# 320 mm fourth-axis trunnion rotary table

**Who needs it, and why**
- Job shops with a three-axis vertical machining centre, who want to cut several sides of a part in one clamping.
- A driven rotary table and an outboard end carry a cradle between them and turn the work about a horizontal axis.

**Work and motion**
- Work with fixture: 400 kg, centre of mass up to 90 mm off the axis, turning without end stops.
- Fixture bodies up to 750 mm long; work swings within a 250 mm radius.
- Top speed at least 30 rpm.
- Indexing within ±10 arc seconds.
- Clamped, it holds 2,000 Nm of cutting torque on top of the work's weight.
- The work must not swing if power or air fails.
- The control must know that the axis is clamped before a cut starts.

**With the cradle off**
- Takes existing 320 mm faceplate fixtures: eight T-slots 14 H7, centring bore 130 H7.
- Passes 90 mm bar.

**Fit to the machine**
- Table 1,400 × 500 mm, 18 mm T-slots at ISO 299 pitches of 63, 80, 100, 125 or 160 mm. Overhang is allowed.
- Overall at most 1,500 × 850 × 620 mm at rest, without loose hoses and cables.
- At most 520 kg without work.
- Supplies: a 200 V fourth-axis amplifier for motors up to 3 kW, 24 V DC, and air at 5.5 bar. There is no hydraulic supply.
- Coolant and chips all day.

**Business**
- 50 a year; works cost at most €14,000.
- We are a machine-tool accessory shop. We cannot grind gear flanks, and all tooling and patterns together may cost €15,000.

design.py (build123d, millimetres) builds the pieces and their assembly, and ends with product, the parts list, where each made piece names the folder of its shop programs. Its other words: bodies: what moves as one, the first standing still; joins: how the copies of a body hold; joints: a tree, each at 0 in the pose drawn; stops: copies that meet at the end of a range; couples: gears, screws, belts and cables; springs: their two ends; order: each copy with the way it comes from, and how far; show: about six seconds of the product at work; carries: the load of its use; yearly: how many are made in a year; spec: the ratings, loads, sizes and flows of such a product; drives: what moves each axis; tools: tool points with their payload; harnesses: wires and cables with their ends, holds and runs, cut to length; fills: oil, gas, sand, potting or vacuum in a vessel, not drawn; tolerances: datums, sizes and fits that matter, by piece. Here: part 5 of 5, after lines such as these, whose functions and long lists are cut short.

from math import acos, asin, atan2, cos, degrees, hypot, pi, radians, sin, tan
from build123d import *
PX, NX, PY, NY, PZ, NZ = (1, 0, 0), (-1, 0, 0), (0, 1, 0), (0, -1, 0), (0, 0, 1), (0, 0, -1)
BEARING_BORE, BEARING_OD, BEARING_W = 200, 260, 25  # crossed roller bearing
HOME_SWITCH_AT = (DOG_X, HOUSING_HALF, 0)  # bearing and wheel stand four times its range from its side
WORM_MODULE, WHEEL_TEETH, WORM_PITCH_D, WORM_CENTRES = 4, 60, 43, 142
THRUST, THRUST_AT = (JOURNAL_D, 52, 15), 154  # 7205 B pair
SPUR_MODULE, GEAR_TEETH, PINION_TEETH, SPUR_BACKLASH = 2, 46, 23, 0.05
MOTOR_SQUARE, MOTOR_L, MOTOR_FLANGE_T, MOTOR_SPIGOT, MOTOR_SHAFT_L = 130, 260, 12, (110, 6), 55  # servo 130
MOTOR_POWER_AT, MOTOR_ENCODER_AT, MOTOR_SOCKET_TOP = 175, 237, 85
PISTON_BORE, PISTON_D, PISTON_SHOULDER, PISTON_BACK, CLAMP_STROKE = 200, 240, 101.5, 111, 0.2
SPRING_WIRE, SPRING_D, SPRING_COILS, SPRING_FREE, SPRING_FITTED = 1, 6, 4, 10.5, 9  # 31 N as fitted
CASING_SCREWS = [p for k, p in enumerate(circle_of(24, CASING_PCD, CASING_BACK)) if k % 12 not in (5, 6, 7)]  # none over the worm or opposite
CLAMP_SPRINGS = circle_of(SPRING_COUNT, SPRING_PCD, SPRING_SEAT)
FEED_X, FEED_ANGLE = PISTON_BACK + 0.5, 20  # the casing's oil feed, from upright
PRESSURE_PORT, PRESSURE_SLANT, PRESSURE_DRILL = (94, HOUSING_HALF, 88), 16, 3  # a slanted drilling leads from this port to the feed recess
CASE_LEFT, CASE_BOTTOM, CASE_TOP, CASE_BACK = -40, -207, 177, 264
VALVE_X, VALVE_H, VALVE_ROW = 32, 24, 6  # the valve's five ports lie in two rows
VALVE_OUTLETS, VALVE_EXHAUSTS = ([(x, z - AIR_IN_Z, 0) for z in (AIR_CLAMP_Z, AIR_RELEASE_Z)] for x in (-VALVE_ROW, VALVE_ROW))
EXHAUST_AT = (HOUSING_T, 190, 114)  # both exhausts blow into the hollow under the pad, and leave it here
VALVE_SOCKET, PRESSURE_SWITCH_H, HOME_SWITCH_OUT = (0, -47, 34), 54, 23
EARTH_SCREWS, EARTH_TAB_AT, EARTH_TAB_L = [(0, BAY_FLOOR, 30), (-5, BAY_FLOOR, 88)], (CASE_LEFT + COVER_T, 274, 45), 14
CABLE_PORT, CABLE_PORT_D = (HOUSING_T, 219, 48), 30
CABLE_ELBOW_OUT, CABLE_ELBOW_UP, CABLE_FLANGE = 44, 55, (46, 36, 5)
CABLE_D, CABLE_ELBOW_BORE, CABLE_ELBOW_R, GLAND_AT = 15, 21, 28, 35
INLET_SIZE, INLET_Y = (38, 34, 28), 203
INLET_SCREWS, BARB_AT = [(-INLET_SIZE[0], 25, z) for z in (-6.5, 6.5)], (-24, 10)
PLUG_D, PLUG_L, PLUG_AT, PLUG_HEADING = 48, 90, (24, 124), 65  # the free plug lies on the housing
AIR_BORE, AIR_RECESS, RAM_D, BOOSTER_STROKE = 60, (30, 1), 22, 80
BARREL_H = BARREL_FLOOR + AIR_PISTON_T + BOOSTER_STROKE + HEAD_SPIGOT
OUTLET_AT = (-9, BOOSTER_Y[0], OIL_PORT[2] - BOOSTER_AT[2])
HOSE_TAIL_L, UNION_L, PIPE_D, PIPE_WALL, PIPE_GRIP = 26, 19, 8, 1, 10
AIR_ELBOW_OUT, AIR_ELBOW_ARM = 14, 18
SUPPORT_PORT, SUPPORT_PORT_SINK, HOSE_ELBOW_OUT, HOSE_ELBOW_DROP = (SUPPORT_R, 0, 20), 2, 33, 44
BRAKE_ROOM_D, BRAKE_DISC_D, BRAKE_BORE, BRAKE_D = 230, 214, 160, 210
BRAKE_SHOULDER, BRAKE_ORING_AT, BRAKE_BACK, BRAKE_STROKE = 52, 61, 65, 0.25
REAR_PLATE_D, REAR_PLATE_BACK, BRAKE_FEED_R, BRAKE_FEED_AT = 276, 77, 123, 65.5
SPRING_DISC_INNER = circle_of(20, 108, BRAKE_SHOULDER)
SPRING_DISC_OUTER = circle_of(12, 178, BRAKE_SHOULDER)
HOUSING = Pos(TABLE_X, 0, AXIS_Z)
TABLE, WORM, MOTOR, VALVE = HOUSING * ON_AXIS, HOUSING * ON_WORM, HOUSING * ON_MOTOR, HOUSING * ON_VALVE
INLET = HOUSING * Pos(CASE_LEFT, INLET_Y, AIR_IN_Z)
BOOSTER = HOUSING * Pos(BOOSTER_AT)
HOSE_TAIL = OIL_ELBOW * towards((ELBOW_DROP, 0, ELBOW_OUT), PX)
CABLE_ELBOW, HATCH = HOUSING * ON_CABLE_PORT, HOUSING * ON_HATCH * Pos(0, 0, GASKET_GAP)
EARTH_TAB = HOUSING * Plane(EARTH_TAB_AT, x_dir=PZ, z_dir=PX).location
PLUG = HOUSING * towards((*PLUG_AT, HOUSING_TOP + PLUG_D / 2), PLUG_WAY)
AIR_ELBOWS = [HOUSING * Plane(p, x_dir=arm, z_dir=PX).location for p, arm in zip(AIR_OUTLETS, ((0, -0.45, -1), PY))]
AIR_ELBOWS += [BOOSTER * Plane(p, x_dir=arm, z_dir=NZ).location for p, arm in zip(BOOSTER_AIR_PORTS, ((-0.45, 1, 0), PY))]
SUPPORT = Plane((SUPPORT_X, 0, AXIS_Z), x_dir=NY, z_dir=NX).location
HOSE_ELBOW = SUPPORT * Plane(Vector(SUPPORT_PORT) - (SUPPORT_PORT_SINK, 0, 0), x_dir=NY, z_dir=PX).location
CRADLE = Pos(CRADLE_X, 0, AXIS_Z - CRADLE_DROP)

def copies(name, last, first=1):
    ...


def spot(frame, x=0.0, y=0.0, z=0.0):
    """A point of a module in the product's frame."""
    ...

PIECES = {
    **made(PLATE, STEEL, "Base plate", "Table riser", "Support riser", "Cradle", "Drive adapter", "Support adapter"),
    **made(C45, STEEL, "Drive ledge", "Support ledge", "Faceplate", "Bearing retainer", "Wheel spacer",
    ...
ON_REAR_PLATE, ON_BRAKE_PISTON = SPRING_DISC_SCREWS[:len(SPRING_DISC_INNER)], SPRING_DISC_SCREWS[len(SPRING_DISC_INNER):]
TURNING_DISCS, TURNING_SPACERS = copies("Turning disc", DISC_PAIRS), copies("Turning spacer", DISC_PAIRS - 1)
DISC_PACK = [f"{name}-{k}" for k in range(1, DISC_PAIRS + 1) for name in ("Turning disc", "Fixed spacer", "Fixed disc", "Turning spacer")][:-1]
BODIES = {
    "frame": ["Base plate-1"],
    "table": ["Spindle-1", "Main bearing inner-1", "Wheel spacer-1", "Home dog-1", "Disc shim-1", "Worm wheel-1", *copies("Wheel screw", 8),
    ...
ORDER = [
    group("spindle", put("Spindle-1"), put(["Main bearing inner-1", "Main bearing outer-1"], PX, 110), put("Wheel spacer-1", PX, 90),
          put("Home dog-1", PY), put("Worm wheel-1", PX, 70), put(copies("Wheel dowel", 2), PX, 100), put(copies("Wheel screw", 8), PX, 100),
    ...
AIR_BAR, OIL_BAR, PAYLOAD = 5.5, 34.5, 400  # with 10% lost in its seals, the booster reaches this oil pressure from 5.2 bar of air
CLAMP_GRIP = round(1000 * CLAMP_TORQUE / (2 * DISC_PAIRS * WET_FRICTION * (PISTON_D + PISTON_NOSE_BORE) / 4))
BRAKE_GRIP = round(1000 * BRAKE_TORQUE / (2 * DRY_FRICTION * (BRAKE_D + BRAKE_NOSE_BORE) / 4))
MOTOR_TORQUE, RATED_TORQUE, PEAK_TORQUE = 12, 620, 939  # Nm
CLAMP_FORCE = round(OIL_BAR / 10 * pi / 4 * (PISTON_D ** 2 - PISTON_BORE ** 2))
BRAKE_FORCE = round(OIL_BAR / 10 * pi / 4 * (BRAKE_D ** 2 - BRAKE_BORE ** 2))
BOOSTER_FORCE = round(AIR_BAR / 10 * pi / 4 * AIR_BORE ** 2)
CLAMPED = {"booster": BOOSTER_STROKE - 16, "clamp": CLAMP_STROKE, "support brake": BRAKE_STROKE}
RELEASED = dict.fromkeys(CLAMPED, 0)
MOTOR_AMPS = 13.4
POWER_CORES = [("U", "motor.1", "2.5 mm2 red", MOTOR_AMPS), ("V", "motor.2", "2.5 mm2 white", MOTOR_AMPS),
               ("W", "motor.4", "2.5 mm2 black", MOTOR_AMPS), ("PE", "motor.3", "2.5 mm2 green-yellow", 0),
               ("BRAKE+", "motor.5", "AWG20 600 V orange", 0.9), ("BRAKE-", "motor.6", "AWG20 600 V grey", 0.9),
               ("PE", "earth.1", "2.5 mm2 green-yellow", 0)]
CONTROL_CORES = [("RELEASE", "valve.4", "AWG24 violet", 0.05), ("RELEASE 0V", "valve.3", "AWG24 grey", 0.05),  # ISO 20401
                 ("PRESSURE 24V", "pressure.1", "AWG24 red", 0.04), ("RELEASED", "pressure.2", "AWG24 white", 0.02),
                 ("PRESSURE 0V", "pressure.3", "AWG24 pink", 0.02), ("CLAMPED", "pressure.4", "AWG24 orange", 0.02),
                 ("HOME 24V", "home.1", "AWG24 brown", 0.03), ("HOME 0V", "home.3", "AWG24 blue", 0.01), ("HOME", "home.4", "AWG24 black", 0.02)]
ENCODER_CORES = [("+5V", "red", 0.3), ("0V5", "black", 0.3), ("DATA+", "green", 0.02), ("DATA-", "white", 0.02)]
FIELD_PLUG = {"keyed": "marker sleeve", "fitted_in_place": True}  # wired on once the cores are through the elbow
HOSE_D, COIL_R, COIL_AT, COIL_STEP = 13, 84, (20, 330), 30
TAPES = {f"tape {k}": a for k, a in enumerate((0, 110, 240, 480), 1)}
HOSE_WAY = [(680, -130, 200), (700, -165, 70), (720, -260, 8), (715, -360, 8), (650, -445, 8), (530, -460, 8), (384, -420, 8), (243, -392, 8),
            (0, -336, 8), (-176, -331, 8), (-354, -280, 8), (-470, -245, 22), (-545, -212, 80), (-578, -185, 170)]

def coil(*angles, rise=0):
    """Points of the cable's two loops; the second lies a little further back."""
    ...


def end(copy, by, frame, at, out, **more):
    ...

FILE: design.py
def air_tube(name, k, length, *way):
    ends = {at: end(f"Air elbow-{n}", "fitting", AIR_ELBOWS[n - 1], (AIR_ELBOW_ARM, 0, AIR_ELBOW_OUT), PX)
            for at, n in (("valve", k), ("booster", k + 2))}
    return {"name": name, "after": "Booster cover-1", "ends": ends,
            "runs": [["valve", length, *[spot(HOUSING, *p) for p in way], "booster"]],
            "cables": [{"kind": "black PU hose 6x4", "d": 6, "from": "valve", "to": "booster"}]}


HARNESSES = [
    {"name": "Cover earth lead", "after": "Cable elbow-1",
     "ends": {"case": end("Earth screw-2", "ring M5", HOUSING, EARTH_SCREWS[1], NZ, row=PY),
              "cover": end("Earth tab-1", "spade 6.3", EARTH_TAB, (0, 0, EARTH_TAB_L / 2), PZ, row=PZ)},
     "runs": [["case", 160, spot(HOUSING, -8, 225, 45), spot(HOUSING, 22, 258, 40), "cover"]],
     "wires": [["PE", "case.1", "cover.1", "2.5 mm2 green-yellow"]]},
    {"name": "Main cable", "after": "Cable elbow-1",  # bought with its plug on, which the machining centre's own cable takes
     "ends": {"plug": end("Cable plug-1", "lead", PLUG, (0, 0, PLUG_L), PZ),
              "jacket": {"by": "strip", "at": spot(CABLE_ELBOW, GLAND_AT - 4, 0, CABLE_ELBOW_OUT), "along": NZ},
              "motor": end("Motor case-1", "M23 6", MOTOR, (MOTOR_SOCKET_TOP, 0, CASE_BACK + MOTOR_POWER_AT), PX, fitted_in_place=True),
              "encoder": end("Motor case-1", "M12 4", MOTOR, (MOTOR_SOCKET_TOP, 0, CASE_BACK + MOTOR_ENCODER_AT), PX, **FIELD_PLUG),
              "earth": end("Earth screw-1", "ring M5", HOUSING, EARTH_SCREWS[0], PX, row=PY),
              "valve": end("Solenoid valve-1", "M8 3", VALVE, VALVE_SOCKET, PZ, **FIELD_PLUG),
              "pressure": end("Pressure switch-1", "M12 4", HOUSING * Pos(PRESSURE_PORT), (0, PRESSURE_SWITCH_H, 0), PY, **FIELD_PLUG),
              "home": end("Home switch-1", "M8 3", HOUSING * Pos(HOME_SWITCH_AT), (0, HOME_SWITCH_OUT, 0), PY, **FIELD_PLUG)},
     "holds": {**{name: {"by": "tape", "on": "Motor cover-1", "at": coil(a)[0], "along": (-sin(radians(a)), cos(radians(a)), 0),
                         "after": "Cable plug-1"} for name, a in TAPES.items()},
               "gland": {"by": "Cable elbow-1", "at": spot(CABLE_ELBOW, (GLAND_AT + CABLE_ELBOW_UP) / 2, 0, CABLE_ELBOW_OUT), "along": NZ},
               "split": {"at": spot(HOUSING * Pos(CABLE_PORT), -28), "along": NX},
               "fork": {"at": spot(HOUSING, 70, 290, 62), "along": PY},
               "motor tape": {"by": "tape", "on": "Motor case-1", "at": spot(MOTOR, MOTOR_SQUARE / 2 + 3, 24, CASE_BACK + 90), "along": PY}},
     "runs": [["plug", 137, "tape 1", 170, *coil(55), "tape 2", 204, *coil(175), "tape 3",
               410, *coil(275), *coil(315, 360, 405, rise=CABLE_D), *coil(450), "tape 4",
               511, *coil(540, rise=CABLE_D), *coil(225, 270, rise=2 * CABLE_D), spot(HOUSING, 132, 226, 208), "gland", 14, "jacket"],
              ["jacket", 90, spot(CABLE_ELBOW, 8, 0, CABLE_ELBOW_OUT - 8), "split"],
              {"via": ["split", 275, "motor"], "cover": "braid"}, ["split", 100, "earth"], ["split", 168, "motor tape", 235, "encoder"],
              {"via": ["split", 95, "fork"], "cover": "sleeve"}, ["fork", 85, "valve"], ["fork", 80, "pressure"], ["fork", 130, "home"]],
     "wires": [[net, f"jacket.{k}", *core] for k, (net, *core) in enumerate(POWER_CORES + CONTROL_CORES, len(ENCODER_CORES) + 1)],
     "cables": [{"kind": "yellow PUR screened hybrid servo cable", "d": CABLE_D, "from": "plug", "to": "jacket", "amps": MOTOR_AMPS},
                {"kind": "4x0.25 screened twisted-pair cable", "d": 5.3, "from": "jacket", "to": "encoder",
                 "cores": [[net, str(k), str(k), *core] for k, (net, *core) in enumerate(ENCODER_CORES, 1)]}]},
    {"name": "Brake hose",
     "ends": {"table": end("Hose tail-1", "fitting", HOSE_TAIL, (0, 0, HOSE_TAIL_L), PZ),
              "support": end("Hose elbow-1", "fitting", HOSE_ELBOW, (HOSE_ELBOW_DROP, 0, HOSE_ELBOW_OUT), PX)},
     "runs": [["table", 2046, *HOSE_WAY, "support"]],
     "cables": [{"kind": "black hydraulic hose 1SN DN6", "d": HOSE_D, "from": "table", "to": "support"}]},
    air_tube("Clamp air tube", 1, 235, (139, 192, 50), (139, 196, -20), (140, 165, -57)),
    air_tube("Release air tube", 2, 325, (139, 275, 110), (142, 270, 10), (155, 220, -53)),
]

THREAD_SEALANT = {"Table housing-1": ["Gallery plug-1", *copies("Casing screw", len(CASING_SCREWS))], "Gear case-1": [*copies("Motor screw", 4), "Gear lock screw-1"],
                  "Booster barrel-1": ["Drilling plug-1"], "Booster head-1": ["Drilling plug-2"], "Rear plate-1": ["Drilling plug-3"],
                  "Support shaft-1": copies("Support adapter screw", 8)}
THREAD_LOCK = {"Worm cartridge-1": copies("Cartridge screw", 6), "Worm-1": ["Gear screw-1"], "Motor pinion-1": ["Pinion screw-1"],
               "Spindle-1": copies("Wheel screw", 8), "Table housing-1": copies("Retainer screw", 12),
               "Clamp casing-1": copies("Retaining ring screw", 6), "Rear plate-1": ON_REAR_PLATE, "Brake piston-1": ON_BRAKE_PISTON}
FLANGE_SEALANT = {"Disc shim-1": ["Spindle-1"], "Brake disc-1": ["Support shaft-1", "Brake hub-1"],
                  **{disc: faces for disc, *faces in zip(TURNING_DISCS, ["Disc shim-1", *TURNING_SPACERS], [*TURNING_SPACERS, "Disc ring-1"])},
                  "Support housing-1": ["Rear plate-1"], "Table housing-1": ["Gear case-1"]}

product = {
    "name": "320 mm fourth-axis rotary table with trunnion",
    "yearly": 50,
    "pieces": PIECES,
    # Where dowel holes go through, the reamer is passed through the pieces once more at a trial assembly
    "tolerances": {"together": [["Worm wheel", "Wheel spacer"], ["Wheel spacer", "Spindle"], ["Worm wheel", "Spindle"],
                                ["Side cover", "Table housing"]]},
    "bodies": BODIES,
    "joins": [
        # Dowels (m6), grooved pins and shaft seals are sold oversize and drawn at their nominal size
        *[[pin, "Base plate-1", "press"] for pin in copies("Riser dowel", 4)],
        *[[pin, "Table housing-1", "press"] for pin in copies("Cover dowel", 2) + copies("Case dowel", 2)],
        *[[pin, "Spindle-1", "press"] for pin in copies("Wheel dowel", 2) + copies("Faceplate dowel", 2)],
        *[[pin, "Drive adapter-1", "press"] for pin in copies("Slot pin", 2) + copies("Ledge dowel", 2)],
        *[[pin, "Support adapter-1", "press"] for pin in copies("Ledge dowel", 4, 3)],
        *[[pin, "Support ledge-1", "press"] for pin in copies("Cradle dowel", 2)],
        *[[pin, "Drive ledge-1", "press"] for pin in copies("Cradle dowel", 4, 3)],
        *[[pin, "Side cover-1", "press"] for pin in copies("Drive rivet", 8)],
        ["Needle bearing-1", "Table housing-1", "press"],
        *[[pin, "Rear plate-1", "press"] for pin in copies("Brake pin", 4)], ["Home dog-1", "Wheel spacer-1", "press"],
        ["Front seal-1", "Bearing retainer-1", "press"], ["Rear seal-1", "Clamp casing-1", "press"],
        ["Input seal-1", "Cartridge cap-1", "press"], ["Support front seal-1", "Support housing-1", "press"],
        ["Support rear seal-1", "Rear plate-1", "press"],
        *[[copy, host, "glue"] for uses in (THREAD_SEALANT, THREAD_LOCK, FLANGE_SEALANT) for host, names in uses.items() for copy in names],
        ["Cover seal-1", "Gear case-1", "glue"],
        ["Motor cover side-1", "Motor cover-1", "weld"],  # TIG, ground flush; the cover's own two corners are welded shut with it
        ["Earth tab-1", "Motor cover-1", "weld"],
        ["Oil pipe-1", "Oil cross-1", "crimp"], ["Oil pipe-1", "Pipe union-1", "crimp"],  # cutting rings under union nuts
        ["Cable plug-1", "Table housing-1", "rests"],
    ],
    "joints": [
        {"name": "A axis", "type": "hinge", "on": "frame", "moves": "table", "at": spot(TABLE, z=BEARING_W / 2), "axis": PX},
        {"name": "worm", "type": "hinge", "on": "frame", "moves": "worm", "at": spot(WORM, z=THRUST_AT), "axis": PY},
        {"name": "motor", "type": "hinge", "on": "frame", "moves": "rotor", "at": spot(MOTOR, z=CASE_BACK), "axis": PY},
        # The ranges end at the first disc; the clamp's piston goes 0.6 further and the brake's 0.15 as the discs flex shut
        {"name": "clamp", "type": "slide", "on": "frame", "moves": "clamp piston", "at": spot(TABLE, z=PISTON_BACK), "axis": NX,
         "range": [0, CLAMP_STROKE]},
        {"name": "support brake", "type": "slide", "on": "frame", "moves": "brake piston", "at": spot(SUPPORT, z=BRAKE_BACK), "axis": PX,
         "range": [0, BRAKE_STROKE]},
        {"name": "booster", "type": "slide", "on": "frame", "moves": "booster ram", "at": spot(BOOSTER, z=BARREL_H), "axis": PZ,
         "range": [0, BOOSTER_STROKE]},
    ],
    "stops": [
        {"joint": "clamp", "at": 0, "between": ["Clamp piston-1", "Clamp casing-1"]},
        {"joint": "clamp", "at": CLAMP_STROKE, "between": ["Clamp piston-1", DISC_PACK[-1]]},
        {"joint": "support brake", "at": 0, "between": ["Brake piston-1", "Rear plate-1"]},
        {"joint": "support brake", "at": BRAKE_STROKE, "between": ["Brake piston-1", "Brake disc-1"]},
        {"joint": "booster", "at": 0, "between": ["Booster ram-1", "Booster barrel-1"]},
        {"joint": "booster", "at": BOOSTER_STROKE, "between": ["Booster ram-1", "Booster head-1"]},
    ],
    "couples": [
        {"follows": "worm", "drive": "A axis", "ratio": -WHEEL_TEETH, "between": ["Worm-1", "Worm wheel-1"]},
        {"follows": "motor", "drive": "worm", "ratio": -GEAR_TEETH / PINION_TEETH, "between": ["Motor pinion-1", "Spur gear-1"]},
    ],
    "springs": [{"copy": f"Return spring-{k}", "from": ["frame", spot(TABLE, x, y, z)],
                 "to": ["clamp piston", spot(TABLE, x, y, z + SPRING_FITTED)]} for k, (x, y, z) in enumerate(CLAMP_SPRINGS, 1)]
    + [{"copy": "Spring disc-1", "from": ["frame", spot(SUPPORT, *SPRING_DISC_INNER[0])],
        "to": ["brake piston", spot(SUPPORT, *SPRING_DISC_OUTER[0])]}],
    "drives": [
        {"joint": "A axis", "by": ["Motor case-1", "Motor shaft-1"], "rated": RATED_TORQUE, "peak": PEAK_TORQUE, "speed": 200, "brake": True},
        # Both ring pistons are moved by the booster's oil, and never on their own
        {"joint": "clamp", "by": ["Clamp casing-1", "Clamp piston-1"], "rated": CLAMP_FORCE, "peak": CLAMP_FORCE, "speed": 2},
        {"joint": "support brake", "by": ["Rear plate-1", "Brake piston-1"], "rated": BRAKE_FORCE, "peak": BRAKE_FORCE, "speed": 2},
        {"joint": "booster", "by": ["Booster barrel-1", "Booster ram-1"], "rated": BOOSTER_FORCE, "peak": BOOSTER_FORCE, "speed": 200},
    ],
    "tools": [{"on": "Cradle-1", "at": spot(CRADLE), "payload_kg": PAYLOAD}],
    "carries": [{"on": ["Cradle-1"], "newtons": round(9.81 * PAYLOAD, -1)}],
    # Booster, hose and clamps also hold 0.15 l of hydraulic oil
    "fills": [{"in": "Table housing-1", "of": "gear oil", "litres": 0.9}, {"in": "Gear case-1", "of": "gear oil", "litres": 0.05}],
    "harnesses": HARNESSES,
    "order": ORDER,
    "show": [
        {"move": {"A axis": 90}, "seconds": 1}, {"move": CLAMPED, "seconds": 0.5}, {"move": RELEASED, "seconds": 0.5},
        {"move": {"A axis": -90}, "seconds": 1.5}, {"move": CLAMPED, "seconds": 0.5}, {"move": RELEASED, "seconds": 0.5},
        {"move": {"A axis": -180}, "seconds": 1}, {"move": {"A axis": 0}, "seconds": 1.5},
    ],
    "spec": {
        "grams": 470000,
        "size": [1344, 738, 548], "volts": 200, "watts": 2700,
        "work": [{"drive": "motor", "by": "motor", "out": "A axis", "travel": 360, "newtons": 1000 * RATED_TORQUE, "rated": 1000 * MOTOR_TORQUE},
                 {"drive": "clamp", "by": "fluid", "out": "clamp", "travel": CLAMP_STROKE, "newtons": CLAMP_GRIP, "rated": CLAMP_FORCE},
                 {"drive": "support brake", "by": "fluid", "out": "support brake", "travel": BRAKE_STROKE, "newtons": BRAKE_GRIP,
                  "rated": BRAKE_FORCE}],
        "flows": [{"of": "hydraulic oil", "bar": OIL_BAR, "in": spot(BOOSTER, z=OUTLET_AT[2] - 10), "bore": 3,
                   "out": spot(HOUSING, FEED_X, 130 * sin(radians(FEED_ANGLE)), 130 * cos(radians(FEED_ANGLE)))},
                  {"of": "hydraulic oil", "bar": OIL_BAR, "in": spot(HOSE_ELBOW, HOSE_ELBOW_DROP - 3, 0, HOSE_ELBOW_OUT), "bore": 3,
                   "out": spot(SUPPORT, BRAKE_D / 2 + 5, 0, BRAKE_FEED_AT)},
                  {"of": "air", "bar": AIR_BAR, "in": spot(INLET, *BARB_AT, INLET_SIZE[2] / 2 + 40), "bore": 3, "out": spot(VALVE, VALVE_ROW, z=4)},
                  *[{"of": "air", "bar": 1, "in": spot(VALVE, x, y, 4), "bore": 3, "out": spot(HOUSING * Pos(EXHAUST_AT), 2)}
                    for x, y, _ in VALVE_EXHAUSTS]],
        "loads": [{"joint": "A axis", "newton_metres": PEAK_TORQUE},
                  {"in": "Clamp casing-1", "bar": OIL_BAR}],  # in its ring cylinder only
        "mates": [["Faceplate-1", "T-slot 14"], ["Air inlet block-1", "G1/8 port", spot(INLET, *BARB_AT, INLET_SIZE[2] / 2), PZ],
                  ["Motor pinion-1", "servo 130 input", spot(MOTOR, z=CASE_BACK), PY]],
    },
}
